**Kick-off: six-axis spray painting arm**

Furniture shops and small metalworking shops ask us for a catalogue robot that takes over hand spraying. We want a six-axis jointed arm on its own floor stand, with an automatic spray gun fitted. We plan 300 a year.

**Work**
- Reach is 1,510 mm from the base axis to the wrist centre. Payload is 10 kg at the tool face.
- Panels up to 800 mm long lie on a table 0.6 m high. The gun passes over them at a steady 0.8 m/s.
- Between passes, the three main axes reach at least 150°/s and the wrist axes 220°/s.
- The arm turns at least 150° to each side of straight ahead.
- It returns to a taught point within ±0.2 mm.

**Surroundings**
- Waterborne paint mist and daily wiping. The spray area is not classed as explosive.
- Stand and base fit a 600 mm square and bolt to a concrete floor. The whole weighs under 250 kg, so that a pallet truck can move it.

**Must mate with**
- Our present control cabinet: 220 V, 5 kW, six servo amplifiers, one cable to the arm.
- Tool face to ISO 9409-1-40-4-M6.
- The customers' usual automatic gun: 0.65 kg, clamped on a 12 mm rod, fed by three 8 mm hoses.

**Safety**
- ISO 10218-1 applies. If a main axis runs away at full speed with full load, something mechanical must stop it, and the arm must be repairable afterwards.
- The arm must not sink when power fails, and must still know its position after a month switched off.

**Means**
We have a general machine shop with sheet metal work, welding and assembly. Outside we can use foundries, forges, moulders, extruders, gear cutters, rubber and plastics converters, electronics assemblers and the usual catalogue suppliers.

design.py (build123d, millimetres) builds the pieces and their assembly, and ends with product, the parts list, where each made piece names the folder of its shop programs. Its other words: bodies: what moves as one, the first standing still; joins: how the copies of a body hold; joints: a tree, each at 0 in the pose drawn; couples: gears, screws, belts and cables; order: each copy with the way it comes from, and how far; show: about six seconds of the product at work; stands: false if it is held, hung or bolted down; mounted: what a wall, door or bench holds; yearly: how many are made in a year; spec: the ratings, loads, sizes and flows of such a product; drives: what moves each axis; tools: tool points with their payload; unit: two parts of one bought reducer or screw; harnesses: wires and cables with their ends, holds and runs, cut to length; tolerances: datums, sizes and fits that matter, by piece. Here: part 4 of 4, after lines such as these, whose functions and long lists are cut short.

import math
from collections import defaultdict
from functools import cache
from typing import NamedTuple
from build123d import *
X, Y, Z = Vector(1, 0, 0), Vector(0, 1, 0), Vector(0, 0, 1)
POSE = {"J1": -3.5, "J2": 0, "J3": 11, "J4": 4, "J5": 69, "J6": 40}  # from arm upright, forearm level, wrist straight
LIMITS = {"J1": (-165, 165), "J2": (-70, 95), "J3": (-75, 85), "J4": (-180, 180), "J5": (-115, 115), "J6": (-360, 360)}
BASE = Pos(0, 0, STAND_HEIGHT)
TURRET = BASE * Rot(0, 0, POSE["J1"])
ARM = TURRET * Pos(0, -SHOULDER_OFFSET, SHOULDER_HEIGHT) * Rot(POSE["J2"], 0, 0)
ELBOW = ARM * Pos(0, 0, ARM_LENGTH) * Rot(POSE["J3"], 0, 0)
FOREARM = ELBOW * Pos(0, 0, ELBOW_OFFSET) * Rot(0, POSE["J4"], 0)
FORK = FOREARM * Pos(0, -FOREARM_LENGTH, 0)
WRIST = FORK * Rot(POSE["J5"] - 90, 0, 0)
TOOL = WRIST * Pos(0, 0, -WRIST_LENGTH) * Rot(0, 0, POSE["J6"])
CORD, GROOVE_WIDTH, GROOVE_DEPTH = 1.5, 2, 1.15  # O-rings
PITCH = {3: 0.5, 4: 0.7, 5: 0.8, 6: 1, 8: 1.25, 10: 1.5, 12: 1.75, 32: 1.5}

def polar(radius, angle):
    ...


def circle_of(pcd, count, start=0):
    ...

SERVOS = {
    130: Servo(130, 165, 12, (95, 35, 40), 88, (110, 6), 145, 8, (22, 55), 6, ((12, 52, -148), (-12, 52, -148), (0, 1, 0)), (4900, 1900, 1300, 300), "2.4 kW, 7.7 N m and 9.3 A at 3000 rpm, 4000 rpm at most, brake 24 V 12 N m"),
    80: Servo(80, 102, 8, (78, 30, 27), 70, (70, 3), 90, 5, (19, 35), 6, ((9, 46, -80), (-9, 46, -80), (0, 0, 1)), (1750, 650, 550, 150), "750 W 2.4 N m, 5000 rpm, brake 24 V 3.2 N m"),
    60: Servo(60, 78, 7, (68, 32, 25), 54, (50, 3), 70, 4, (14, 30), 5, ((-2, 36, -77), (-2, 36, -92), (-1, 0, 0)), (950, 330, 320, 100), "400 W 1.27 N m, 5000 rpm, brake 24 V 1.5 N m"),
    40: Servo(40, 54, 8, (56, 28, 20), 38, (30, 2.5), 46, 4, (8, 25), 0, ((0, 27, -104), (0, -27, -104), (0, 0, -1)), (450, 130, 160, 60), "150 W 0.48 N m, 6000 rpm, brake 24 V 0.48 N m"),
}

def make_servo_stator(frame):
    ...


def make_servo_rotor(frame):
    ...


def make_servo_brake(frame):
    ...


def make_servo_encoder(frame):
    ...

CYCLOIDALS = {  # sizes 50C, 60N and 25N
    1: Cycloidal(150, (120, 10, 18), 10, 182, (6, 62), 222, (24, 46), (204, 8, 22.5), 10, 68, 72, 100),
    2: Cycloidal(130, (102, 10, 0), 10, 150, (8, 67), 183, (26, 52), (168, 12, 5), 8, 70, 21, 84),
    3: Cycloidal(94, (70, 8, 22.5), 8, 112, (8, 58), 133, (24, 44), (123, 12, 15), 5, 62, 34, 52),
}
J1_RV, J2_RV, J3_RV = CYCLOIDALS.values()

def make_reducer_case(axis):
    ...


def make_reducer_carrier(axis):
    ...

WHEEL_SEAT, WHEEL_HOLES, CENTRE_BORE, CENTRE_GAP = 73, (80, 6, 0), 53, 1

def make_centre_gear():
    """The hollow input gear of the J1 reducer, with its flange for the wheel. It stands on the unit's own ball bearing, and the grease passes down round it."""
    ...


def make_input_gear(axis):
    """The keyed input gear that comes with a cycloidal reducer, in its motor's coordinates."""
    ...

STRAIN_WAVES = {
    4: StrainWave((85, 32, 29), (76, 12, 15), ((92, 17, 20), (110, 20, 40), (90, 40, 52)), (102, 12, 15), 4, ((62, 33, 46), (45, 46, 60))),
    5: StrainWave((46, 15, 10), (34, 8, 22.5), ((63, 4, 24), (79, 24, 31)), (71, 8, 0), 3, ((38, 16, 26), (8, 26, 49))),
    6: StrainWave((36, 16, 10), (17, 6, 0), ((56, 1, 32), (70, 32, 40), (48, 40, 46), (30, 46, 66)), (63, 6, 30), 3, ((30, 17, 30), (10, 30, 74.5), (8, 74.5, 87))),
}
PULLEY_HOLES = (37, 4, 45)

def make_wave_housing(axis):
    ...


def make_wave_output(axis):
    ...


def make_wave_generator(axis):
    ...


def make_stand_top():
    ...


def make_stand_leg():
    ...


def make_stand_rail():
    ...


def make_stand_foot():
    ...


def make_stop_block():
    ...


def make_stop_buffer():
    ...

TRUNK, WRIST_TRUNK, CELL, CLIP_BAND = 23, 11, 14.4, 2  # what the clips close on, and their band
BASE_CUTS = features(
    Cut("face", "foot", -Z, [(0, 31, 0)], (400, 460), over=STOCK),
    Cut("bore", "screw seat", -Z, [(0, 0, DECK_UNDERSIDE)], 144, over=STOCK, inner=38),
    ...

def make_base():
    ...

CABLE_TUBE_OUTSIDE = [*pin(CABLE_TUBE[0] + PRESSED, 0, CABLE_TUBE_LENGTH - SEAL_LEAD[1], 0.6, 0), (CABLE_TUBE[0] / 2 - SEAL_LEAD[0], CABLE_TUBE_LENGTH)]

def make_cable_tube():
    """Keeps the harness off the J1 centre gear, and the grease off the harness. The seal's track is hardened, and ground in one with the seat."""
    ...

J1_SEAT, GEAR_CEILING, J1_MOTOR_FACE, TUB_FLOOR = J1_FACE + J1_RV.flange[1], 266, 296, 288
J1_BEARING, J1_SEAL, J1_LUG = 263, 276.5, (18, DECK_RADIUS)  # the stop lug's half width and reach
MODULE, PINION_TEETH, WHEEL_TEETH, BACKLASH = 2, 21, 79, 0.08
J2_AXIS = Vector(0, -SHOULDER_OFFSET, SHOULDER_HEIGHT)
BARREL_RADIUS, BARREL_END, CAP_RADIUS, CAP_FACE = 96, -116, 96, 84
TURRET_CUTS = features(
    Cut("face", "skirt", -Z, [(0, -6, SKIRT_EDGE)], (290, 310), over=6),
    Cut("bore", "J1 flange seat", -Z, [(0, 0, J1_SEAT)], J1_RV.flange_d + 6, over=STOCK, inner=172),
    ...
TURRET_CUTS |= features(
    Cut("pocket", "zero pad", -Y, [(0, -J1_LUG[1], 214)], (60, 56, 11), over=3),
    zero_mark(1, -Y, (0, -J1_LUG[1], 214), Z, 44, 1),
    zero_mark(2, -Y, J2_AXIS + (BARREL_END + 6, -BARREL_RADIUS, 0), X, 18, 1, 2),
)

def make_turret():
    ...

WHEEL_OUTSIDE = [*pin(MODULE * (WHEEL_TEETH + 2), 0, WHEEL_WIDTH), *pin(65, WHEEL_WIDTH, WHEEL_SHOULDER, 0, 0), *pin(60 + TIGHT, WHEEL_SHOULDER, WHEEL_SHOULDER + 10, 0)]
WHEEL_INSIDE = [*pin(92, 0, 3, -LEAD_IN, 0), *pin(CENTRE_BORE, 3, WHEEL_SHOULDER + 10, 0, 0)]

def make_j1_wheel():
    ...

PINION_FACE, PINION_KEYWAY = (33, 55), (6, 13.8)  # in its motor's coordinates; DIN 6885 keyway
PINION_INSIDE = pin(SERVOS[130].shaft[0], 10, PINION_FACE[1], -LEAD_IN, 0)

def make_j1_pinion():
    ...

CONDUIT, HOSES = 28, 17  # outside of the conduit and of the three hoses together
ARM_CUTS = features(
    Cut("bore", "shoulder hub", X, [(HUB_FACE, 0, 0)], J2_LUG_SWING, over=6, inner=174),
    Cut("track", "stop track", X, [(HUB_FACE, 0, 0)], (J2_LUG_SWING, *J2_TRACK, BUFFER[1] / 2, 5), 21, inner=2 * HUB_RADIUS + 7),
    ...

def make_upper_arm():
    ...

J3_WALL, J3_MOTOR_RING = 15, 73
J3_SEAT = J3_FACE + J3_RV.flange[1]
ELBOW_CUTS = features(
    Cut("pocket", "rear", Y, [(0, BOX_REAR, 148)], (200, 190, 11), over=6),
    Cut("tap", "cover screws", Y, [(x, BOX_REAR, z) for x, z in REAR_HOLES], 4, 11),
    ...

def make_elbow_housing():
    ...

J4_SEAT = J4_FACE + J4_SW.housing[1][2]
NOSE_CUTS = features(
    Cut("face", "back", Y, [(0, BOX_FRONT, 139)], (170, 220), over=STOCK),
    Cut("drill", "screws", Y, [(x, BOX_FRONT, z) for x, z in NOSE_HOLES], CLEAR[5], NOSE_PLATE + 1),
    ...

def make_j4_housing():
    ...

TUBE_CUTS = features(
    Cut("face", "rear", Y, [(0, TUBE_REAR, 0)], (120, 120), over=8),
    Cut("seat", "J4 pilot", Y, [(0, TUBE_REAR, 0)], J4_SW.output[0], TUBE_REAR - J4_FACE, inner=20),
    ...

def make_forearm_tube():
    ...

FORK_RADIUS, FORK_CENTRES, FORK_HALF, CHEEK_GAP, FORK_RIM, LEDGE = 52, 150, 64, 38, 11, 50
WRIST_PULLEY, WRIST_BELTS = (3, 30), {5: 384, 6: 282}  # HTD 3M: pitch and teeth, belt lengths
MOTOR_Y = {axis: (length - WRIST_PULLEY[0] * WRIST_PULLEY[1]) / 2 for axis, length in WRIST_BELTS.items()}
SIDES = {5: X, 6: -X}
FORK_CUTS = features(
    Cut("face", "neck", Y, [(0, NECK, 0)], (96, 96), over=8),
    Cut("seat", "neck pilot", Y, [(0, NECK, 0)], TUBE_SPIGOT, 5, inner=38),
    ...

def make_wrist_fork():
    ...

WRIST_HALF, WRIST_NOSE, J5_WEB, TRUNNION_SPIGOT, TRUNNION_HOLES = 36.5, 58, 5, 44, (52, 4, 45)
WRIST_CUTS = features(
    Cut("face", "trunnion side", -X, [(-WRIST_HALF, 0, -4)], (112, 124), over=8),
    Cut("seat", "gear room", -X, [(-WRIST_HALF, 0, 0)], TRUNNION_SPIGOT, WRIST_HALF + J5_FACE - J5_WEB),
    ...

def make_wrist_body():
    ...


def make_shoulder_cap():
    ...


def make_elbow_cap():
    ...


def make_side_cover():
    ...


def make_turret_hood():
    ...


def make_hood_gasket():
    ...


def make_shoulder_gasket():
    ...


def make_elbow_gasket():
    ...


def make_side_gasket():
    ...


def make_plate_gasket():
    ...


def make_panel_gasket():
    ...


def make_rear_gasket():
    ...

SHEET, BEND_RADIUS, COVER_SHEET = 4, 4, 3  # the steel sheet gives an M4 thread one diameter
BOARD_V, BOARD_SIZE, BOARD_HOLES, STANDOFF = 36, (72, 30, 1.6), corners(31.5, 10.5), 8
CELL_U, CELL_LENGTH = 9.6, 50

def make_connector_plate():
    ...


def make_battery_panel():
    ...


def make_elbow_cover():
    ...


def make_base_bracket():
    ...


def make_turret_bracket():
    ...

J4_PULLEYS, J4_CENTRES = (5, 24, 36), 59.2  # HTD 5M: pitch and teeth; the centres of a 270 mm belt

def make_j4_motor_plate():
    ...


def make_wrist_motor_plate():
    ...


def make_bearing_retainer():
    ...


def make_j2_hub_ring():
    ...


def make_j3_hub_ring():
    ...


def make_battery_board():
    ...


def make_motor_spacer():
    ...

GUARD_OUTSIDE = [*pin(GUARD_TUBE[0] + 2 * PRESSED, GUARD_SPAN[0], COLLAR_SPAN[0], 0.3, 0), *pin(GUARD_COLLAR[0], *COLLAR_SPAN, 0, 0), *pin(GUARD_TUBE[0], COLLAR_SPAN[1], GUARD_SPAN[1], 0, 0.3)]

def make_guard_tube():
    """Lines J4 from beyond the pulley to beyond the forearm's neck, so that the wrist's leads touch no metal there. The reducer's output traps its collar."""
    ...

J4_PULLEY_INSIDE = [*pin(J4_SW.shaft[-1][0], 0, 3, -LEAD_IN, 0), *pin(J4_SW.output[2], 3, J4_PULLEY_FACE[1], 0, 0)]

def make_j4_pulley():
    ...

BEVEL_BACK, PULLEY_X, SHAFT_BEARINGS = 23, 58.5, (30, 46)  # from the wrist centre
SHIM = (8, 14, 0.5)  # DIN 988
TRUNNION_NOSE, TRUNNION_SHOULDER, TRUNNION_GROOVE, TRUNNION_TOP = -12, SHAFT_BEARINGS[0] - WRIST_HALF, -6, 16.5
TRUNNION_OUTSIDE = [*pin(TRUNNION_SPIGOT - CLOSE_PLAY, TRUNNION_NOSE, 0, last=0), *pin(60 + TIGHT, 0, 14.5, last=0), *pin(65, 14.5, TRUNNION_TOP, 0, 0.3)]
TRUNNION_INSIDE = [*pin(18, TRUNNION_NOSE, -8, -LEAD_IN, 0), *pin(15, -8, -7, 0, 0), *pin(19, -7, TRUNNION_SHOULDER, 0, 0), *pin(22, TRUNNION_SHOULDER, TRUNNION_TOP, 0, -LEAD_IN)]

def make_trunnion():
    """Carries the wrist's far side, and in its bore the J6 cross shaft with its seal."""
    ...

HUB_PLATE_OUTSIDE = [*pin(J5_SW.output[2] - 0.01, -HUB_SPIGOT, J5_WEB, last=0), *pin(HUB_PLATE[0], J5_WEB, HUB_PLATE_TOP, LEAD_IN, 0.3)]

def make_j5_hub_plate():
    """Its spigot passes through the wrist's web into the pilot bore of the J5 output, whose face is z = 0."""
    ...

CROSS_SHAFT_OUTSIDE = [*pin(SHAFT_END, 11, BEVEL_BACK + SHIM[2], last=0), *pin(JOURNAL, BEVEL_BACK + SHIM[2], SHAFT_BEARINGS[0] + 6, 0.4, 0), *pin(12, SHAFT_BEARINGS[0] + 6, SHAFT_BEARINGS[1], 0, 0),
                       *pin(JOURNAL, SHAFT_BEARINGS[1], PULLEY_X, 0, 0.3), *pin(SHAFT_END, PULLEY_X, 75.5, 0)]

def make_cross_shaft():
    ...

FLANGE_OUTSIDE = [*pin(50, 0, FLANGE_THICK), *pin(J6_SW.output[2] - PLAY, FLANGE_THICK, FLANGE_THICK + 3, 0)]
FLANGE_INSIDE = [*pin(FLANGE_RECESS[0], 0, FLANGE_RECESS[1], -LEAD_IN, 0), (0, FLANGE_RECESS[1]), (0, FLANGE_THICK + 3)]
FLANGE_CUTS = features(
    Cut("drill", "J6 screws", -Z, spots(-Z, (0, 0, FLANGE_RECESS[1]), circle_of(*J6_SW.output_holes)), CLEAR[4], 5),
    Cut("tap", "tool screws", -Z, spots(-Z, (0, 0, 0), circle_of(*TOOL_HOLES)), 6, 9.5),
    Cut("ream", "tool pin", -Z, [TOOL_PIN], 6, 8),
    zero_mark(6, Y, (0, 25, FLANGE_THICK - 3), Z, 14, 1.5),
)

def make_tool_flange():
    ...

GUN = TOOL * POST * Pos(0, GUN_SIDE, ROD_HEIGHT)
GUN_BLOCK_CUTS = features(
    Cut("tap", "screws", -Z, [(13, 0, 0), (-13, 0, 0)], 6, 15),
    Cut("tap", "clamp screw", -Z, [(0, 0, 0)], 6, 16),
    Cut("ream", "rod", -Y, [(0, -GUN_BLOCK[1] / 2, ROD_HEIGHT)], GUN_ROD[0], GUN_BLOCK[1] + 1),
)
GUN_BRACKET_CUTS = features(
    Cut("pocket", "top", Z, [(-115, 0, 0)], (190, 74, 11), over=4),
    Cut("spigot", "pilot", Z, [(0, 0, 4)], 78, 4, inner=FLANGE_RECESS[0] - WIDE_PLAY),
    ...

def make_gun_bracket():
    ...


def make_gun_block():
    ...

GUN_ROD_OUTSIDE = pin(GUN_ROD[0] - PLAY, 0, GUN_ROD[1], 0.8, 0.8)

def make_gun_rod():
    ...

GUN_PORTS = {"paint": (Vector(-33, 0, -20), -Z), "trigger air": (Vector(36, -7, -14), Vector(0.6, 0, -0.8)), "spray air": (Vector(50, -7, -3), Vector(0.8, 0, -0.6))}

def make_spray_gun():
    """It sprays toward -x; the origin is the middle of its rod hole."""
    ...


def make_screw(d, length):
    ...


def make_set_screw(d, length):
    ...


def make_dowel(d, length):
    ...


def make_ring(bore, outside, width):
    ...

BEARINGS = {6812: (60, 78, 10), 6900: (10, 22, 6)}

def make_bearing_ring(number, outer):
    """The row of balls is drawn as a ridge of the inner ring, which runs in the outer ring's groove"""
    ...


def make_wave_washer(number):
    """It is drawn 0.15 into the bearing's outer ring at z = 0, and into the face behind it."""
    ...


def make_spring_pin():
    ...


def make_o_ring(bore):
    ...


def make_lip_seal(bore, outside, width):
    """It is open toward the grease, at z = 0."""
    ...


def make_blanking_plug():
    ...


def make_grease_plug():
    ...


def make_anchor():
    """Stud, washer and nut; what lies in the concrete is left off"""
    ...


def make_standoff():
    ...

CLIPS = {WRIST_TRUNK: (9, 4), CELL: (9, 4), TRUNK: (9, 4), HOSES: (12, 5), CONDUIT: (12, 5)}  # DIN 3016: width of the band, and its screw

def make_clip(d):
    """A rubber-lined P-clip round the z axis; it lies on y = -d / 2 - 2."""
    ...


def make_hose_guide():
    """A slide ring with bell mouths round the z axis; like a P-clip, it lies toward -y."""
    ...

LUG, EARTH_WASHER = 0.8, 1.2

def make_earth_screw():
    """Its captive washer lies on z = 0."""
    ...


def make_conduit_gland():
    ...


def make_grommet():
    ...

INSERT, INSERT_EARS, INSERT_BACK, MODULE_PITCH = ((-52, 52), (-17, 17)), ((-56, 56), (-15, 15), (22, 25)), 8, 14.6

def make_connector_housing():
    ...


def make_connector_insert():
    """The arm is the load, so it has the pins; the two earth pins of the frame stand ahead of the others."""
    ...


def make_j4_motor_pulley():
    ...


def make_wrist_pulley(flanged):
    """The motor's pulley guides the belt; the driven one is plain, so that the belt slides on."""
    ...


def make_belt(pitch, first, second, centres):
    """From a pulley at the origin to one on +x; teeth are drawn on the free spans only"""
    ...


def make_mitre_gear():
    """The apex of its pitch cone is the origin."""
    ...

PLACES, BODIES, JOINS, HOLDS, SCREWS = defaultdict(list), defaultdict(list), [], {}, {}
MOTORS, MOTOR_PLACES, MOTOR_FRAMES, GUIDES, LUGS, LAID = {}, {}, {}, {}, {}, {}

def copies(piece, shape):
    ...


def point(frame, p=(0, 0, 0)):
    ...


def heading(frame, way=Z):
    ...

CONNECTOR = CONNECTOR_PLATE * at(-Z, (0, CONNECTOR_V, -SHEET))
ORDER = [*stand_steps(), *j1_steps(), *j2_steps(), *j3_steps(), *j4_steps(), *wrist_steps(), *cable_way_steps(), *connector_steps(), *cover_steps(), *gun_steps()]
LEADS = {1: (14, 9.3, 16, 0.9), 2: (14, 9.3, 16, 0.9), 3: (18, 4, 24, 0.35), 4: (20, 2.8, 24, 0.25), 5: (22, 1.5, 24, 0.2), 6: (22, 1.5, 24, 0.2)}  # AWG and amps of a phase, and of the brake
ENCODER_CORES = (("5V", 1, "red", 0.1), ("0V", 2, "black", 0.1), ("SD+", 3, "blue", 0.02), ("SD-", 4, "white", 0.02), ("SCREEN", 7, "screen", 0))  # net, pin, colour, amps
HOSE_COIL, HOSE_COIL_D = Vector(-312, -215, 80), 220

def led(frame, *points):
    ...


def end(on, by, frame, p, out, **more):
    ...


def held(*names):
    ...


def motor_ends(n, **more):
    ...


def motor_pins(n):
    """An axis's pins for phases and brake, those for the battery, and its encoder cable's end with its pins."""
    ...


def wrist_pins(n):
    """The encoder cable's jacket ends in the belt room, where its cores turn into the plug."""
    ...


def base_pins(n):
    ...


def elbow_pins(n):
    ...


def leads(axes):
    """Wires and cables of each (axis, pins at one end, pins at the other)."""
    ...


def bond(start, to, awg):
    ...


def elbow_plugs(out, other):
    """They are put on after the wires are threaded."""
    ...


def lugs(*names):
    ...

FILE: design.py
def arm_harness():
    ends = {
        "cabinet": end("Connector housing-1", "heavy-duty 74", CONNECTOR, (0, 0, -INSERT_BACK), -Z, drawn="Connector insert-1", amps=16, mm2=2.5),
        "battery": {"board": "Battery board-1", "ref": "J3"},
        "splice": {"by": "splice", "at": point(BASE, (50, 205, 62)), "along": heading(BASE, Y)},
        **lugs("base", "plate", "turret", "arm", "elbow"),
        **motor_ends(1), **motor_ends(2), **motor_ends(3, fitted_in_place=True), **motor_ends(4, fitted_in_place=True), **elbow_plugs(-X, "Wrist")}
    wires, cables = leads([(n, base_pins, motor_pins if n < 5 else elbow_pins) for n in LEADS])
    wires += [bond("cabinet.73", "base lug.1", 14), bond("cabinet.74", "splice.1", 14)]
    wires += [bond("splice.1", *to) for to in (("plate lug.1", 14), ("turret lug.1", 14), ("arm lug.1", 18), ("elbow lug.1", 18), ("power.7", 18))]
    runs = [
        ["cabinet", 90, "base"],
        ["battery", 98, "base"],
        ["plate lug", 55, "splice", 80, "base"],
        ["base lug", 120, "base"],
        ["base", 192, *led(BASE, (0, 100, 38), (0, 42, 15)), "hanger"],
        {"via": ["hanger", 434, "turret"], "cover": "spiral"},
        {"via": ["turret", 205, *led(TURRET, (-30, 14, 524), (-78, 52, 484)), "M1"], "cover": "sleeve"},
        ["turret", 235, *led(TURRET, (-26, 24, 528), (-82, 80, 494)), "E1"],
        ["turret", 300, *led(TURRET, (-26, 0, 520), (-56, -8, 430)), "turret lug"],
        {"via": ["turret", 455, *led(TURRET, (28, -6, 528), (54, -18, 460), (50, -40, 335), (58, -95, 345), (100, -100, 372)), "M2"], "cover": "sleeve"},
        ["turret", 475, *led(TURRET, (24, -14, 530), (42, -26, 460), (36, -46, 335), (48, -108, 340), (100, -122, 360)), "E2"],
        {"via": ["turret", 350, *led(TURRET, (-26, -10, 528), (-52, -20, 475), (-50, -24, 365), (-84, -42, 331)), "turret gland"], "cover": "ties"},
        {"via": ["turret gland", 410, *led(TURRET, (-215, -80, 315), (-264, -165, 410)), *led(ARM, (-234, 0, 20)), "arm foot"], "cover": "conduit 21"},
        ["arm foot", 90, *led(ARM, (-208, -20, 130)), "arm lug"],
        {"via": ["arm foot", 440, *led(ARM, (-202, 0, 310)), "arm head"], "cover": "conduit 21"},
        {"via": ["arm head", 540, *led(ARM, (-240, 0, 590)), *led(ELBOW, (-345, 0, 15), (-285, 0, 105)), "elbow gland"], "cover": "conduit 21"},
        {"via": ["elbow gland", 240, *led(ELBOW, (-48, 20, 115), (-18, 38, 55), (0, 46, 12)), "M3"], "cover": "sleeve"},
        ["elbow gland", 265, *led(ELBOW, (-40, 8, 122), (-8, 26, 70), (-10, 48, 0)), "E3"],
        ["elbow gland", 110, "M4"],
        ["elbow gland", 110, "E4"],
        ["elbow gland", 200, *led(ELBOW, (-45, -15, 160), (-12, -90, 190)), "elbow lug"],
        ["elbow gland", 150, "power"],
        ["elbow gland", 150, "signal"]]
    holds = held("base", "hanger", "turret", "turret gland", "arm foot", "arm head", "elbow gland")
    return {"name": "Arm", "after": LAID["Arm"], "ends": ends, "holds": holds, "runs": runs, "wires": wires, "cables": cables}

def wrist_harness():
    """It is laid through the forearm on the bench. Its motor plugs pass the guard tube one by one, and are drawn out of the fork's windows before the motors go in."""
    ends = {**elbow_plugs(X, "Arm"), **lugs("fork")}
    wires, cables = leads([(n, elbow_pins, wrist_pins) for n in SIDES])
    for n, way in SIDES.items():
        ends |= motor_ends(n, after=LAID[n])
        ends[f"jacket {n}"] = {"by": "strip", "body": "forearm", "at": point(MOTOR_PLACES[n], (16, -28, -100)), "along": heading(FORK, way)}
        wires += [[f"J{n}_{net}", f"jacket {n}.{k}", f"E{n}.{k}", f"AWG26 {colour.replace('screen', 'grey')} flex", load] for net, k, colour, load in ENCODER_CORES]
    runs = [
        ["power", 178, *led(ELBOW, (50, 8, 168)), "elbow"],
        ["signal", 160, *led(ELBOW, (42, -4, 182)), "elbow"],
        {"via": ["elbow", 440, "neck"], "cover": "spiral"},
        ["neck", 150, *led(FORK, (-12, 180, 20), (-45, 163, 27), (-70, 158, 27)), "M5"],
        ["neck", 90, *led(FORK, (-10, 180, -18)), "jacket 5", 50, *led(FORK, (-69, 156, -27)), "E5"],
        ["neck", 190, *led(FORK, (6, 168, -34), (20, 124, -32), (45, 116, -28), (72, 107, -28)), "M6"],
        ["neck", 150, *led(FORK, (0, 168, 34), (12, 126, 33)), "jacket 6", 50, *led(FORK, (69, 105, 28)), "E6"],
        ["neck", 125, *led(FORK, (-30, 168, 26), (-52, 160, 29)), "fork lug"]]
    return {"name": "Wrist", "after": LAID["Wrist"], "ends": ends, "holds": held("elbow", "neck"), "runs": runs, "wires": [*wires, bond("power.7", "fork lug.1", 18)], "cables": cables}


def cell_harness(n):
    cell = end(f"Encoder cell-{n}", "lead", PLACES["Encoder cell"][n - 1], (0, 0, CELL_LENGTH), Z, pitch=2)
    wires = [[f"CELL{n}", "cell.1", "board.1", "AWG26 red", 0.001], ["GND", "cell.2", "board.2", "AWG26 black", 0.001]]
    return {"name": f"Cell {n}", "after": "@connector plate", "ends": {"cell": cell, "board": {"board": "Battery board-1", "ref": f"J{n}", "keyed": "by the number on its label"}}, "runs": [["cell", 110, "board"]], "wires": wires}


def hose_harness():
    ends = {name: end("Spray gun-1", "fitting", GUN, *port) for name, port in GUN_PORTS.items()}
    coil = [HOSE_COIL + (u, 10 - 4 * k, v) for k, (u, v) in enumerate(polar(HOSE_COIL_D / 2, -45 * k) for k in range(8))]
    # The hoses go on to the pot and the console, with slack on the floor for J1; here they end at the coil, which goes round with the turret
    ends["supply"] = {"by": "open", "body": "turret", "at": point(TURRET, coil.pop()), "out": heading(TURRET, (Z - X).normalized())}
    reserve = led(ELBOW, (-85, 8, 290), (-115, 150, 290)) + led(ARM, (-205, 300, 750), (-258, 385, 545), (-258, 295, 440), (-248, 175, 510), (-244, 60, 500))
    runs = [
        *([name, length, "tie"] for name, length in zip(GUN_PORTS, (158, 115, 135))),
        {"via": ["tie", 2390, *led(FORK, (-64, 8, -220), (-96, 150, -168)), *GUIDES["forearm"], *led(ELBOW, (-92, -215, 112)), *GUIDES["elbow"], *reserve, "high hoses"], "cover": "ties"},
        {"via": ["high hoses", 182, "low hoses"], "cover": "ties"},
        {"via": ["low hoses", 1350, *led(ARM, (-262, 10, 90)), *led(TURRET, (-250, -205, 420), (-215, -200, 220), *coil), "supply"], "cover": "ties"}]
    hoses = [{"kind": kind + " hose 8x6", "d": 8, "from": name, "to": "supply"} for name, kind in zip(GUN_PORTS, ("blue antistatic nylon-lined PU", "blue PU", "black PU"))]
    holds = {"tie": {"at": point(GUN, (76, 48, -92)), "along": heading(GUN, (0.4, 0.7, -0.6))}, **held("high hoses", "low hoses")}
    return {"name": "Hoses", "ends": ends, "holds": holds, "runs": runs, "cables": hoses}


HARNESSES = [arm_harness(), wrist_harness(), cell_harness(1), cell_harness(2), hose_harness()]

# ---------------------------------------------------------------- pieces
RED, BLACK, STAND_BLACK = "#b8082f paint", "#17171c paint", "#262a33 paint"
MADE = {
    "mild steel S235": {"Stand top": STAND_BLACK, "Stand leg": STAND_BLACK, "Stand rail": STAND_BLACK, "Stand foot": STAND_BLACK},
    "ductile iron": {"Base": BLACK, "Turret": RED},  # both take the blow of a stop
    "aluminium A356": dict.fromkeys(("Upper arm", "Elbow housing", "J4 housing", "Forearm tube", "Wrist fork", "Wrist body"), RED),  # heat treated to T6
    "ABS": {"Shoulder cap": "#1e1c24 plastic", "Elbow cap": "#1e1c24 plastic", "Side cover": "#1e1c24 plastic", "Turret hood": "#b8082f plastic"},
    "steel DC01": {"Connector plate": BLACK, "Battery panel": BLACK, **dict.fromkeys(("Base bracket", "Turret bracket", "J4 motor plate", "Wrist motor plate", "Bearing retainer"), "zinc steel")},
    "aluminium 5052-H32": {"Elbow cover": RED},
    "aluminium 6061-T6": dict.fromkeys(("J4 pulley", "Motor spacer", "Gun bracket", "Gun block"), "aluminium"),
    "acetal (POM)": {"Guard tube": "white plastic"},
    "alloy steel 42CrMo4": {"J1 wheel": "steel", "J1 pinion": "steel"},  # from quenched and tempered bar
    "structural steel S355": {"Stop block": "blackened steel"},  # normalised, so that it crushes without cracking
    "steel C45": dict.fromkeys(("Trunnion", "Cross shaft", "Cable tube", "J2 hub ring", "J3 hub ring", "J5 hub plate"), "blackened steel"),
    "stainless steel 303": {"Tool flange": "stainless steel", "Gun rod": "stainless steel"},
    "rubber NBR": dict.fromkeys(("Stop buffer", "Plate gasket", "Panel gasket", "Rear gasket"), "black rubber"),
    "foam": dict.fromkeys(("Hood gasket", "Shoulder gasket", "Elbow gasket", "Side gasket"), "black rubber"),
    "FR4": {"Battery board": "green plastic"},
}


def thread(d, start, end, male=False, fine=0):
    return {"male": male, "d": d, "pitch": fine or PITCH[d], "from": list(start), "to": list(end)}


def tapped(points, d, top, bottom):
    return [thread(d, (*p, top), (*p, bottom)) for p in points]


def bought(name, grams, finish="steel", material="steel", threads=()):
    return {"bought": name, "finish": finish, "material": material, "grams": grams, **({"threads": list(threads)} if threads else {})}


def servo_pieces(s):
    name = f"AC servo motor, frame {s.frame}, 220 V {s.rating}, 17-bit absolute encoder" + {130: ", shaft oil seal", 80: ", shaft oil seal", 60: "", 40: ", sockets facing the rear"}[s.frame]
    length = s.shaft[1]
    return {f"Servo {s.frame} stator": bought(name, s.grams[0], "black paint"),
            f"Servo {s.frame} rotor": bought(name, s.grams[1], threads=tapped([(0, 0)], 6, length, length - 16) if s.frame >= 80 else ()),
            f"Servo {s.frame} brake": bought(name, s.grams[2], "dark grey paint"),
            f"Servo {s.frame} encoder": bought(name, s.grams[3], "black plastic", "PBT-GF30")}


def cycloidal_pieces(axis, rating, grams):
    c, name = CYCLOIDALS[axis], "two-stage cycloidal reducer with angular contact main bearings, " + rating
    gear = {"J1 centre gear": bought(name, grams[2], threads=tapped(circle_of(*WHEEL_HOLES), 5, -WHEEL_SEAT - 3, -c.length - CENTRE_GAP))} if axis == 1 else {f"J{axis} input gear": bought(name, grams[2])}
    return {f"J{axis} reducer case": bought(name, grams[0]), **gear,
            f"J{axis} reducer carrier": bought(name, grams[1], threads=tapped(circle_of(*c.output_holes), c.output_screw, 0, -2 * c.output_screw))}


def strain_wave_pieces(axis, rating, grams):
    name = "strain wave reducer with crossed roller bearing, " + rating
    return {f"J{axis} reducer housing": bought(name, grams[0], RED if axis == 4 else "blackened steel"),  # of J4 only the rim that shows is painted, with the arm
            f"J{axis} reducer output": bought(name, grams[1], threads=tapped(circle_of(*STRAIN_WAVES[axis].output_holes), 4, 0, -12)),
            f"J{axis} wave generator": bought(name, grams[2], threads=tapped(circle_of(*PULLEY_HOLES), 3, -60, -51) if axis == 4 else ())}


CONNECTOR_KIND = "modular heavy-duty connector 24B, bulkhead with gasket, male: 8 pins 40 A and 16 pins 16 A at 400 V, 12 pins 10 A, 36 signal pins, 2 leading earth pins"
PIECES = {
    **{name: {"folder": name.lower().replace(" ", "_"), "material": material, "finish": finish} for material, names in MADE.items() for name, finish in names.items()},
    **{name: piece for s in SERVOS.values() for name, piece in servo_pieces(s).items()},
    **cycloidal_pieces(1, "hollow, centre gear on its own ball bearing, size 50C, 32.54:1, 490 N m rated, 1225 N m peak", (6600, 7200, 800)),
    **cycloidal_pieces(2, "size 60N, 121:1, 600 N m rated, 1500 N m peak", (3600, 5300, 420)),
    **cycloidal_pieces(3, "size 25N, 126:1, 245 N m rated, 612 N m peak", (1600, 2200, 180)),
    **strain_wave_pieces(4, "hollow shaft, size 25, 50:1", (650, 500, 290)),
    **strain_wave_pieces(5, "size 17, 100:1, output with pilot bore and two pin holes", (400, 190, 90)),
    **strain_wave_pieces(6, "size 14, 80:1", (400, 120, 70)),
    **SCREWS,
    **{f"O-ring {bore}": {"bought": f"ORING {bore}x{CORD}"} for bore in (41, 52, 73, 84, 100, 110, 112, 150, 182)},
    **{f"Set screw {size}": {"bought": "ISO4026 " + size} for size in ("M3x6", "M4x6", "M6x8")},
    **{f"P-clip {d:.0f}": bought(f"rubber-lined P-clip DIN 3016, {d:.0f} mm", round(d / 2), "zinc steel" if d == CONDUIT else "black rubber") for d in CLIPS},
    **{f"Bearing 6812 {ring} ring": bought("deep groove ball bearing 6812-2RS 60x78x10", 52) for ring in ("inner", "outer")},
    **{f"Bearing 6900 {ring} ring": bought("deep groove ball bearing 6900-2RS 10x22x6", grams) for ring, grams in (("inner", 3), ("outer", 7))},
    "Hose guide": bought("nylon slide ring for hose packs, bore 26", 40, "black plastic", "PA6"),
    "Dowel 5x12": {"bought": "ISO2338 5x12"},
    "Dowel 6x12": {"bought": "ISO2338 6x12"},
    "Dowel 10x20": {"bought": "ISO2338 10x20"},
    "Spring pin": bought("slotted spring pin ISO 8752 4x16", 1, "blackened steel", "spring steel"),
    "Gear shim": bought("shim ring DIN 988 8x14, picked from 0.1 to 0.9 thick", 0.4),
    "J1 wave washer": {**bought("bearing preload wave washer 70x77x0.6, 3.6 free, 150 N at 2", 4, "blackened steel", "spring steel"), "flexible": True},
    "Wrist wave washer": {**bought("bearing preload wave washer 16x21.6x0.35, 1.6 free, 60 N at 1", 0.5, "blackened steel", "spring steel"), "flexible": True},
    "Washer M12": {"bought": "ISO7089 M12"},
    "Earth screw": bought("earthing screw M4x6 with captive toothed washer", 2, "zinc steel", threads=[thread(4, (0, 0, 0), (0, 0, EARTH_WASHER - 6), True)]),
    "Rod clamp screw": {"bought": "ISO4762 M6x45", "finish": "blackened steel"},
    "Floor anchor": bought("wedge anchor M12x120 with nut and washer", 70, "zinc steel"),
    "Lip seal": bought("radial shaft seal 50x65x8 NBR", 18, "black rubber", "rubber NBR"),
    "Wrist seal": bought("radial shaft seal 10x18x4 NBR", 2, "black rubber", "rubber NBR"),
    "Blanking plug": bought("push-in blanking plug for an 8 mm hole, NBR", 1, "black rubber", "rubber NBR"),
    "Grease plug": bought("screw plug DIN 908 M10x1 with sealing ring", 7, "zinc steel", threads=[thread(10, (0, 0, 0), (0, 0, -8), True, 1)]),
    "Standoff": bought("hexagon standoff M3x8, male and female", 2, "brass", "brass", [thread(3, (0, 0, 0), (0, 0, -SHEET), True), thread(3, (0, 0, STANDOFF), (0, 0, 2))]),
    "Conduit gland": bought("conduit gland M32x1.5 for 28 mm corrugated conduit, with strain relief", 25, "black plastic", "PA6", [thread(32, (0, 0, 0), (0, 0, -12), True)]),
    "Cable grommet": bought("split cable grommet 34x11", 12, "black rubber", "rubber NBR"),
    "Connector housing": bought(CONNECTOR_KIND, 230, "grey paint", "aluminium"),
    "Connector insert": bought(CONNECTOR_KIND, 210, "light grey plastic", "PC"),
    "Encoder cell": bought("lithium cell ER14505 3.6 V 2.6 Ah with leads and plug", 19, "#1f6fc0 plastic"),
    "J4 motor pulley": bought("timing pulley HTD 5M, 24 teeth, bore 14 with keyway", 35, "aluminium", "aluminium", [thread(4, (0, 14, 10.5), (0, 7, 10.5))]),
    **{name: bought(f"timing pulley HTD 3M, 30 teeth, bore 8, {kind} flanges", 21, "aluminium", "aluminium", [thread(3, (10, 0, 14.5), (4, 0, 14.5))]) for name, kind in (("Wrist pulley", "with"), ("Plain pulley", "without"))},
    "Mitre gear": bought("hardened mitre bevel gear, module 1.25, 20 teeth, bore 8", 30, threads=[thread(3, (10, 0, 18.5), (4, 0, 18.5))]),
    "J4 belt": bought("toothed belt HTD 270-5M-9", 10, "black rubber", "rubber CR"),
    **{f"J{axis} belt": bought(f"toothed belt HTD {length}-3M-9", 8, "black rubber", "rubber CR") for axis, length in WRIST_BELTS.items()},
    "Spray gun": bought("automatic air spray gun, 1.2 mm nozzle, control air 5 to 8 bar, rod mount", 650, "aluminium", "aluminium", [thread(6, (0, 0, -13), (0, 0, -6))]),
}

if __name__ == "__main__":
    assembly = Compound(children=[
        *copies("Stand foot", make_stand_foot()),  # Stand foot
        *copies("Stand leg", make_stand_leg()),  # Stand leg
        *copies("Floor anchor", make_anchor()),  # Floor anchor
        *copies("Stand top", make_stand_top()),  # Stand top
        *copies("Stand rail", make_stand_rail()),  # Stand rail
        *copies("Bearing 6812 inner ring", make_bearing_ring(6812, outer=False)),  # Bearing 6812 inner ring
        *copies("Bearing 6812 outer ring", make_bearing_ring(6812, outer=True)),  # Bearing 6812 outer ring
        *copies("J1 reducer case", make_reducer_case(1)),  # J1 reducer case
        *copies("J1 reducer carrier", make_reducer_carrier(1)),  # J1 reducer carrier
        *copies("J1 centre gear", make_centre_gear()),  # J1 centre gear
        *copies("O-ring 182", make_o_ring(182)),  # O-ring 182
        *copies("O-ring 100", make_o_ring(100)),  # O-ring 100
        *copies("J1 wheel", make_j1_wheel()),  # J1 wheel
        *copies("J1 wave washer", make_wave_washer(6812)),  # J1 wave washer
        *copies("Turret", make_turret()),  # Turret
        *copies("Lip seal", make_lip_seal(50, 65, 8)),  # Lip seal
        *copies("Wrist seal", make_lip_seal(10, 18, 4)),  # Wrist seal
        *copies("Blanking plug", make_blanking_plug()),  # Blanking plug
        *copies("Dowel 10x20", make_dowel(10, 20)),  # Dowel 10x20
        *copies("Base", make_base()),  # Base
        *copies("Cable tube", make_cable_tube()),  # Cable tube
        *copies("Servo 130 stator", make_servo_stator(130)),  # Servo 130 stator
        *copies("Servo 130 brake", make_servo_brake(130)),  # Servo 130 brake
        *copies("Servo 130 encoder", make_servo_encoder(130)),  # Servo 130 encoder
        *copies("Servo 130 rotor", make_servo_rotor(130)),  # Servo 130 rotor
        *copies("O-ring 110", make_o_ring(110)),  # O-ring 110
        *copies("O-ring 112", make_o_ring(112)),  # O-ring 112
        *copies("J1 pinion", make_j1_pinion()),  # J1 pinion
        *copies("Set screw M6x8", make_set_screw(6, 8)),  # Set screw M6x8
        *copies("Washer M12", make_ring(13, 24, 2.5)),  # Washer M12
        *copies("Stop block", make_stop_block()),  # Stop block
        *copies("Stop buffer", make_stop_buffer()),  # Stop buffer
        *copies("Grease plug", make_grease_plug()),  # Grease plug
        *copies("J2 reducer case", make_reducer_case(2)),  # J2 reducer case
        *copies("J2 reducer carrier", make_reducer_carrier(2)),  # J2 reducer carrier
        *copies("J2 input gear", make_input_gear(2)),  # J2 input gear
        *copies("O-ring 150", make_o_ring(150)),  # O-ring 150
        *copies("O-ring 84", make_o_ring(84)),  # O-ring 84
        *copies("Upper arm", make_upper_arm()),  # Upper arm
        *copies("J2 hub ring", make_j2_hub_ring()),  # J2 hub ring
        *copies("J3 hub ring", make_j3_hub_ring()),  # J3 hub ring
        *copies("Elbow housing", make_elbow_housing()),  # Elbow housing
        *copies("J3 reducer case", make_reducer_case(3)),  # J3 reducer case
        *copies("J3 reducer carrier", make_reducer_carrier(3)),  # J3 reducer carrier
        *copies("J3 input gear", make_input_gear(3)),  # J3 input gear
        *copies("O-ring 52", make_o_ring(52)),  # O-ring 52
        *copies("Servo 80 stator", make_servo_stator(80)),  # Servo 80 stator
        *copies("Servo 80 brake", make_servo_brake(80)),  # Servo 80 brake
        *copies("Servo 80 encoder", make_servo_encoder(80)),  # Servo 80 encoder
        *copies("Servo 80 rotor", make_servo_rotor(80)),  # Servo 80 rotor
        *copies("O-ring 73", make_o_ring(J3_MOTOR_RING)),  # O-ring 73
        *copies("Dowel 5x12", make_dowel(5, 12)),  # Dowel 5x12
        *copies("J4 motor plate", make_j4_motor_plate()),  # J4 motor plate
        *copies("Servo 60 stator", make_servo_stator(60)),  # Servo 60 stator
        *copies("Servo 60 brake", make_servo_brake(60)),  # Servo 60 brake
        *copies("Servo 60 encoder", make_servo_encoder(60)),  # Servo 60 encoder
        *copies("Servo 60 rotor", make_servo_rotor(60)),  # Servo 60 rotor
        *copies("J4 motor pulley", make_j4_motor_pulley()),  # J4 motor pulley
        *copies("Set screw M4x6", make_set_screw(4, 6)),  # Set screw M4x6
        *copies("P-clip 11", make_clip(WRIST_TRUNK)),  # P-clip 11
        *copies("J4 housing", make_j4_housing()),  # J4 housing
        *copies("J4 reducer housing", make_wave_housing(4)),  # J4 reducer housing
        *copies("J4 reducer output", make_wave_output(4)),  # J4 reducer output
        *copies("J4 wave generator", make_wave_generator(4)),  # J4 wave generator
        *copies("J4 pulley", make_j4_pulley()),  # J4 pulley
        *copies("Motor spacer", make_motor_spacer()),  # Motor spacer
        *copies("J4 belt", make_belt(*J4_PULLEYS, J4_CENTRES)),  # J4 belt
        *copies("Forearm tube", make_forearm_tube()),  # Forearm tube
        *copies("Guard tube", make_guard_tube()),  # Guard tube
        *copies("Cable grommet", make_grommet()),  # Cable grommet
        *copies("Bearing 6900 inner ring", make_bearing_ring(6900, outer=False)),  # Bearing 6900 inner ring
        *copies("Bearing 6900 outer ring", make_bearing_ring(6900, outer=True)),  # Bearing 6900 outer ring
        *copies("Cross shaft", make_cross_shaft()),  # Cross shaft
        *copies("Trunnion", make_trunnion()),  # Trunnion
        *copies("O-ring 41", make_o_ring(41)),  # O-ring 41
        *copies("Wrist wave washer", make_wave_washer(6900)),  # Wrist wave washer
        *copies("Gear shim", make_ring(*SHIM)),  # Gear shim
        *copies("Mitre gear", make_mitre_gear()),  # Mitre gear
        *copies("Set screw M3x6", make_set_screw(3, 6)),  # Set screw M3x6
        *copies("J6 reducer housing", make_wave_housing(6)),  # J6 reducer housing
        *copies("J6 reducer output", make_wave_output(6)),  # J6 reducer output
        *copies("J6 wave generator", make_wave_generator(6)),  # J6 wave generator
        *copies("Wrist fork", make_wrist_fork()),  # Wrist fork
        *copies("Wrist body", make_wrist_body()),  # Wrist body
        *copies("J5 reducer housing", make_wave_housing(5)),  # J5 reducer housing
        *copies("J5 reducer output", make_wave_output(5)),  # J5 reducer output
        *copies("J5 wave generator", make_wave_generator(5)),  # J5 wave generator
        *copies("J5 hub plate", make_j5_hub_plate()),  # J5 hub plate
        *copies("Spring pin", make_spring_pin()),  # Spring pin
        *copies("Bearing retainer", make_bearing_retainer()),  # Bearing retainer
        *copies("Wrist pulley", make_wrist_pulley(flanged=True)),  # Wrist pulley
        *copies("Plain pulley", make_wrist_pulley(flanged=False)),  # Plain pulley
        *copies("Wrist motor plate", make_wrist_motor_plate()),  # Wrist motor plate
        *copies("Servo 40 stator", make_servo_stator(40)),  # Servo 40 stator
        *copies("Servo 40 brake", make_servo_brake(40)),  # Servo 40 brake
        *copies("Servo 40 encoder", make_servo_encoder(40)),  # Servo 40 encoder
        *copies("Servo 40 rotor", make_servo_rotor(40)),  # Servo 40 rotor
        *copies("J5 belt", make_belt(*WRIST_PULLEY, WRIST_PULLEY[1], MOTOR_Y[5])),  # J5 belt
        *copies("J6 belt", make_belt(*WRIST_PULLEY, WRIST_PULLEY[1], MOTOR_Y[6])),  # J6 belt
        *copies("Tool flange", make_tool_flange()),  # Tool flange
        *copies("Turret bracket", make_turret_bracket()),  # Turret bracket
        *copies("P-clip 23", make_clip(TRUNK)),  # P-clip 23
        *copies("P-clip 28", make_clip(CONDUIT)),  # P-clip 28
        *copies("Conduit gland", make_conduit_gland()),  # Conduit gland
        *copies("Connector plate", make_connector_plate()),  # Connector plate
        *copies("Connector housing", make_connector_housing()),  # Connector housing
        *copies("Connector insert", make_connector_insert()),  # Connector insert
        *copies("Standoff", make_standoff()),  # Standoff
        *copies("Battery board", make_battery_board()),  # Battery board
        *copies("Base bracket", make_base_bracket()),  # Base bracket
        *copies("Earth screw", make_earth_screw()),  # Earth screw
        *copies("Battery panel", make_battery_panel()),  # Battery panel
        *copies("Encoder cell", make_dowel(CELL - 0.2, CELL_LENGTH)),  # Encoder cell
        *copies("P-clip 14", make_clip(CELL)),  # P-clip 14
        *copies("Turret hood", make_turret_hood()),  # Turret hood
        *copies("Shoulder cap", make_shoulder_cap()),  # Shoulder cap
        *copies("Elbow cap", make_elbow_cap()),  # Elbow cap
        *copies("Side cover", make_side_cover()),  # Side cover
        *copies("Elbow cover", make_elbow_cover()),  # Elbow cover
        *copies("Hood gasket", make_hood_gasket()),  # Hood gasket
        *copies("Shoulder gasket", make_shoulder_gasket()),  # Shoulder gasket
        *copies("Elbow gasket", make_elbow_gasket()),  # Elbow gasket
        *copies("Side gasket", make_side_gasket()),  # Side gasket
        *copies("Plate gasket", make_plate_gasket()),  # Plate gasket
        *copies("Panel gasket", make_panel_gasket()),  # Panel gasket
        *copies("Rear gasket", make_rear_gasket()),  # Rear gasket
        *copies("Spray gun", make_spray_gun()),  # Spray gun
        *copies("Gun rod", make_gun_rod()),  # Gun rod
        *copies("Gun bracket", make_gun_bracket()),  # Gun bracket
        *copies("Dowel 6x12", make_dowel(6, 12)),  # Dowel 6x12
        *copies("Gun block", make_gun_block()),  # Gun block
        *copies("Rod clamp screw", make_screw(6, 45)),  # Rod clamp screw
        *copies("Hose guide", make_hose_guide()),  # Hose guide
        *copies("P-clip 17", make_clip(HOSES)),  # P-clip 17
        *copies("Screw M3x6", make_screw(3, 6)),  # Screw M3x6
        *copies("Screw M3x12", make_screw(3, 12)),  # Screw M3x12
        *copies("Screw M3x16", make_screw(3, 16)),  # Screw M3x16
        *copies("Screw M3x25", make_screw(3, 25)),  # Screw M3x25
        *copies("Screw M3x40", make_screw(3, 40)),  # Screw M3x40
        *copies("Screw M4x6", make_screw(4, 6)),  # Screw M4x6
        *copies("Screw M4x8", make_screw(4, 8)),  # Screw M4x8
        *copies("Screw M4x10", make_screw(4, 10)),  # Screw M4x10
        *copies("Screw M4x12", make_screw(4, 12)),  # Screw M4x12
        *copies("Screw M4x16", make_screw(4, 16)),  # Screw M4x16
        *copies("Screw M4x20", make_screw(4, 20)),  # Screw M4x20
        *copies("Screw M4x30", make_screw(4, 30)),  # Screw M4x30
        *copies("Screw M4x40", make_screw(4, 40)),  # Screw M4x40
        *copies("Screw M5x10", make_screw(5, 10)),  # Screw M5x10
        *copies("Screw M5x16", make_screw(5, 16)),  # Screw M5x16
        *copies("Screw M5x20", make_screw(5, 20)),  # Screw M5x20
        *copies("Screw M5x30", make_screw(5, 30)),  # Screw M5x30
        *copies("Screw M6x12", make_screw(6, 12)),  # Screw M6x12
        *copies("Screw M6x16", make_screw(6, 16)),  # Screw M6x16
        *copies("Screw M6x50", make_screw(6, 50)),  # Screw M6x50
        *copies("Screw M6x100", make_screw(6, 100)),  # Screw M6x100
        *copies("Screw M8x25", make_screw(8, 25)),  # Screw M8x25
        *copies("Screw M8x30", make_screw(8, 30)),  # Screw M8x30
        *copies("Screw M8x35", make_screw(8, 35)),  # Screw M8x35
        *copies("Screw M8x40", make_screw(8, 40)),  # Screw M8x40
        *copies("Screw M10x35", make_screw(10, 35)),  # Screw M10x35
        *copies("Screw M10x40", make_screw(10, 40)),  # Screw M10x40
        *copies("Screw M12x40", make_screw(12, 40)),  # Screw M12x40
    ])


def axis(name, on, moves, frame, way):
    low, high = LIMITS[name]
    return {"name": name, "type": "hinge", "on": on, "moves": moves, "at": point(frame), "axis": heading(frame, way), "range": [low - POSE[name], high - POSE[name]]}


def spindle(body, on, frame, way, centre=(0, 0, 0)):
    return {"name": body, "type": "hinge", "on": on, "moves": body, "at": point(frame, centre), "axis": heading(frame, way)}


def drive(number, rated, peak, speed, **more):
    return {"joint": f"J{number}", "by": [MOTORS[number]["stator"], MOTORS[number]["rotor"]], "rated": rated, "peak": peak, "speed": speed, "brake": True, **more}


def move(angles, seconds, **more):
    return {"move": {name: angle - POSE[name] for name, angle in zip(POSE, angles)}, "seconds": seconds, **more}


def seats(cuts, turned_outline=(), bands=None, datums=(), in_line=(), faces=()):
    """Seats and pin holes are H7 and spigots h8 on their size; every pin hole lies in a zone 0.04 across. bands: of the turned diameters, by their nominal size.
    datums: points on a seating face and in its bore. in_line: the zones of seats that are bored on one axis in one set-up; the datum among them has none.
    faces: a point on each face that places a gear or a bearing."""
    middle = lambda cut, p: list(Vector(p) - cut.way * cut.depth / 2)
    zone = lambda cut: dict(in_line).get(cut.name, 0.04 if cut.kind == "ream" else 0.09)
    milled = [{"at": middle(cut, p), "ra": 1.6, **({"position": zone(cut)} if zone(cut) else {}), **({"d": cut.inner, "size": "h8"} if cut.kind == "spigot" else {"d": cut.size, "size": "H7"})}
              for cut in cuts.values() if cut.kind in ("seat", "finish", "spigot", "ream") for p in cut.points]
    rounds = [{"at": [0, 0, start + (end - start) / 4], "d": 2 * r, "size": bands[round(2 * r)], "ra": 0.4 if bands[round(2 * r)] == "js5" else 1.6}
              for (r, start), (next_r, end) in zip(turned_outline, turned_outline[1:]) if r == next_r and round(2 * r) in bands]
    places = [{"at": list(p), "place": 0.05} for p in faces]
    return {"general": "ISO 2768-mK", "features": milled + rounds + places, **({"datums": [list(p) for p in datums]} if datums else {})}


# The motor's seat lies within 0.03 of its reducer's axis at J2 and 0.02 at J3, as such reducers ask; the seats of J5's two bearings add up to 0.03.
TOLERANCES = {
    "Base": seats(BASE_CUTS), "Upper arm": seats(ARM_CUTS), "J4 housing": seats(NOSE_CUTS), "Forearm tube": seats(TUBE_CUTS), "Gun bracket": seats(GUN_BRACKET_CUTS), "Gun block": seats(GUN_BLOCK_CUTS),
    "Turret": seats(TURRET_CUTS, datums=[J2_AXIS + (BARREL_END, 0, 92), J2_AXIS + (BARREL_END + 8, 0, J2_RV.case_d / 2), (J1_RV.case_d / 2, 0, J1_SEAT + 8)],
                    in_line={"J2 pilot": None, "J2 motor pilot": 0.06, "J1 pilot": 0.07, "wheel bearing": 0.04}),
    "Elbow housing": seats(ELBOW_CUTS, datums=[(J3_SEAT, 0, 66), (J3_SEAT + 8, 0, J3_RV.case_d / 2)], in_line={"J3 pilot": None, "J3 motor pilot": 0.04}),
    "Wrist fork": seats(FORK_CUTS, datums=[(LEDGE, 36, 15), (5 - LEDGE, 0, BEARINGS[6812][1] / 2)], in_line={"support bearing": None, "J5 pilot": 0.03}),
    "Wrist body": seats(WRIST_CUTS, datums=[(-WRIST_HALF, 0, 30), (-30, 0, TRUNNION_SPIGOT / 2)], in_line={"gear room": None, "J5 pilot": 0.03}, faces=[(-WRIST_HALF, 0, 30), (31, 0, -WRIST_NOSE)]),
    "J5 hub plate": seats({}, HUB_PLATE_OUTSIDE, {10: "js6"}),
    "Tool flange": seats(FLANGE_CUTS, FLANGE_OUTSIDE + FLANGE_INSIDE, {50: "h8", 25: "H7", 10: "h8"}),
    "Cable tube": seats({}, CABLE_TUBE_OUTSIDE, {50: "js5"}),
    "J1 wheel": seats({}, WHEEL_OUTSIDE + WHEEL_INSIDE, {60: "js6", 92: "H7"}),
    "J1 pinion": seats({}, PINION_INSIDE, {22: "H7"}, datums=[(-15, 0, PINION_INSIDE[0][1]), (-SERVOS[130].shaft[0] / 2, 0, PINION_FACE[0])]),  # a go and no-go gauge tries the keyway from either end
    "J4 pulley": seats({}, J4_PULLEY_INSIDE, {45: "H7"}),
    "Guard tube": seats({}, GUARD_OUTSIDE, {27: "js10"}),
    "Trunnion": seats({}, TRUNNION_OUTSIDE + TRUNNION_INSIDE, {44: "js6", 60: "js6", 18: "H8", 22: "H7"}, faces=[(26, 0, 0), (10, 0, TRUNNION_SHOULDER), (20, 0, TRUNNION_TOP)]),
    "Cross shaft": seats({}, CROSS_SHAFT_OUTSIDE, {8: "h7", 10: "js5"}, faces=[(-4.3, 0, BEVEL_BACK + SHIM[2]), (5.5, 0, SHAFT_BEARINGS[0] + 6), (5.5, 0, SHAFT_BEARINGS[1])]),
    "Gun rod": seats({}, GUN_ROD_OUTSIDE, {12: "h8"})}
STROKES = [  # J1 to J6 at the start, middle and end of three passes, 900 long and 120 apart, with the gun pointing down at a panel
    [(-22, 44, -2, 30, -47, -74), (0, 37, 10, 0, -47, -52), (22, 44, -2, -30, -47, -30)],
    [(24, 35, 13, -31, -52, -32), (0, 28, 24, 0, -52, -52), (-24, 35, 13, 31, -52, -72)],
    [(-27, 27, 25, 32, -57, -71), (0, 20, 36, 0, -56, -52), (27, 27, 25, -32, -57, -33)]]
PASSES = [step for k, (start, *rest) in enumerate(STROKES) for step in (move(start, 0.3 if k else 1.3), *(move(angles, 0.5, steady=True) for angles in rest))]

product = {
    "name": "Six-axis spray painting robot arm",
    "yearly": 300,
    "pieces": PIECES,
    "bodies": dict(BODIES),
    "joins": JOINS,

    "joints": [
        axis("J1", "base", "turret", TURRET, Z),
        axis("J2", "turret", "upper arm", ARM, X),
        axis("J3", "upper arm", "elbow", ELBOW, X),
        axis("J4", "elbow", "forearm", FOREARM, Y),
        axis("J5", "forearm", "wrist", FORK, X),
        axis("J6", "wrist", "flange", TOOL, Z),
        spindle("J1 input", "turret", TURRET, Z, (0, 0, J1_BEARING)),
        spindle("J1 rotor", "turret", MOTOR_PLACES[1], -Z),
        spindle("J2 rotor", "turret", MOTOR_PLACES[2], -Z),
        spindle("J3 rotor", "elbow", MOTOR_PLACES[3], -Z),
        spindle("J4 input", "elbow", FOREARM, Y, (0, J4_SEAT, 0)),
        spindle("J4 rotor", "elbow", MOTOR_PLACES[4], -Z),
        spindle("J5 input", "forearm", FORK, X, (LEDGE, 0, 0)),
        spindle("J5 rotor", "forearm", MOTOR_PLACES[5], Z),
        spindle("J6 input", "wrist", WRIST, Z, (0, 0, -WRIST_NOSE)),
        spindle("J6 shaft", "wrist", WRIST, -X, (-WRIST_HALF, 0, 0)),
        spindle("J6 rotor", "forearm", MOTOR_PLACES[6], Z),
    ],
    "couples": [
        {"follows": "J1 input", "drive": "J1", "ratio": -32.54, "between": ["J1 centre gear-1", "J1 reducer carrier-1"], "unit": True},
        {"follows": "J1 rotor", "drive": "J1 input", "ratio": -WHEEL_TEETH / PINION_TEETH, "between": ["J1 pinion-1", "J1 wheel-1"]},
        {"follows": "J2 rotor", "drive": "J2", "ratio": 121, "between": ["J2 input gear-1", "J2 reducer carrier-1"], "unit": True},
        {"follows": "J3 rotor", "drive": "J3", "ratio": -126, "between": ["J3 input gear-1", "J3 reducer carrier-1"], "unit": True},
        {"follows": "J4 input", "drive": "J4", "ratio": -50, "between": ["J4 wave generator-1", "J4 reducer output-1"], "unit": True},
        {"follows": "J4 rotor", "drive": "J4 input", "between": ["J4 motor pulley-1", "J4 pulley-1"], "belt": "J4 belt-1"},
        {"follows": "J5 input", "drive": "J5", "ratio": -100, "between": ["J5 wave generator-1", "J5 reducer output-1"], "unit": True},
        {"follows": "J5 rotor", "drive": "J5 input", "between": ["Wrist pulley-1", "Plain pulley-1"], "belt": "J5 belt-1"},
        {"follows": "J6 input", "drive": "J6", "ratio": -80, "between": ["J6 wave generator-1", "J6 reducer output-1"], "unit": True},
        {"follows": "J6 shaft", "drive": "J6 input", "ratio": 1, "between": ["Mitre gear-1", "Mitre gear-2"]},
        {"follows": "J6 rotor", "drive": "J6 shaft", "between": ["Wrist pulley-2", "Plain pulley-2"], "belt": "J6 belt-1"},
    ],
    "drives": [drive(1, 490, 1225, 190), drive(2, 600, 1500, 173), drive(3, 225, 612, 223), drive(4, 51, 127, 250), drive(5, 31, 70, 270), drive(6, 10, 30, 336, **{"with": "J5"})],
    "tools": [{"on": "Tool flange-1", "at": point(TOOL), "payload_kg": 10}],
    "order": ORDER,
    "harnesses": HARNESSES,
    "show": [*PASSES, move(POSE.values(), 1.3)],
    "tolerances": TOLERANCES,
    "stands": False,
    "mounted": [f"{piece}-{k + 1}" for piece in ("Stand foot", "Floor anchor") for k in range(4)],
    "spec": {"grams": 193000, "volts": 220, "watts": 5000, "mates": [["Tool flange-1", "PCD 40"]]},
}
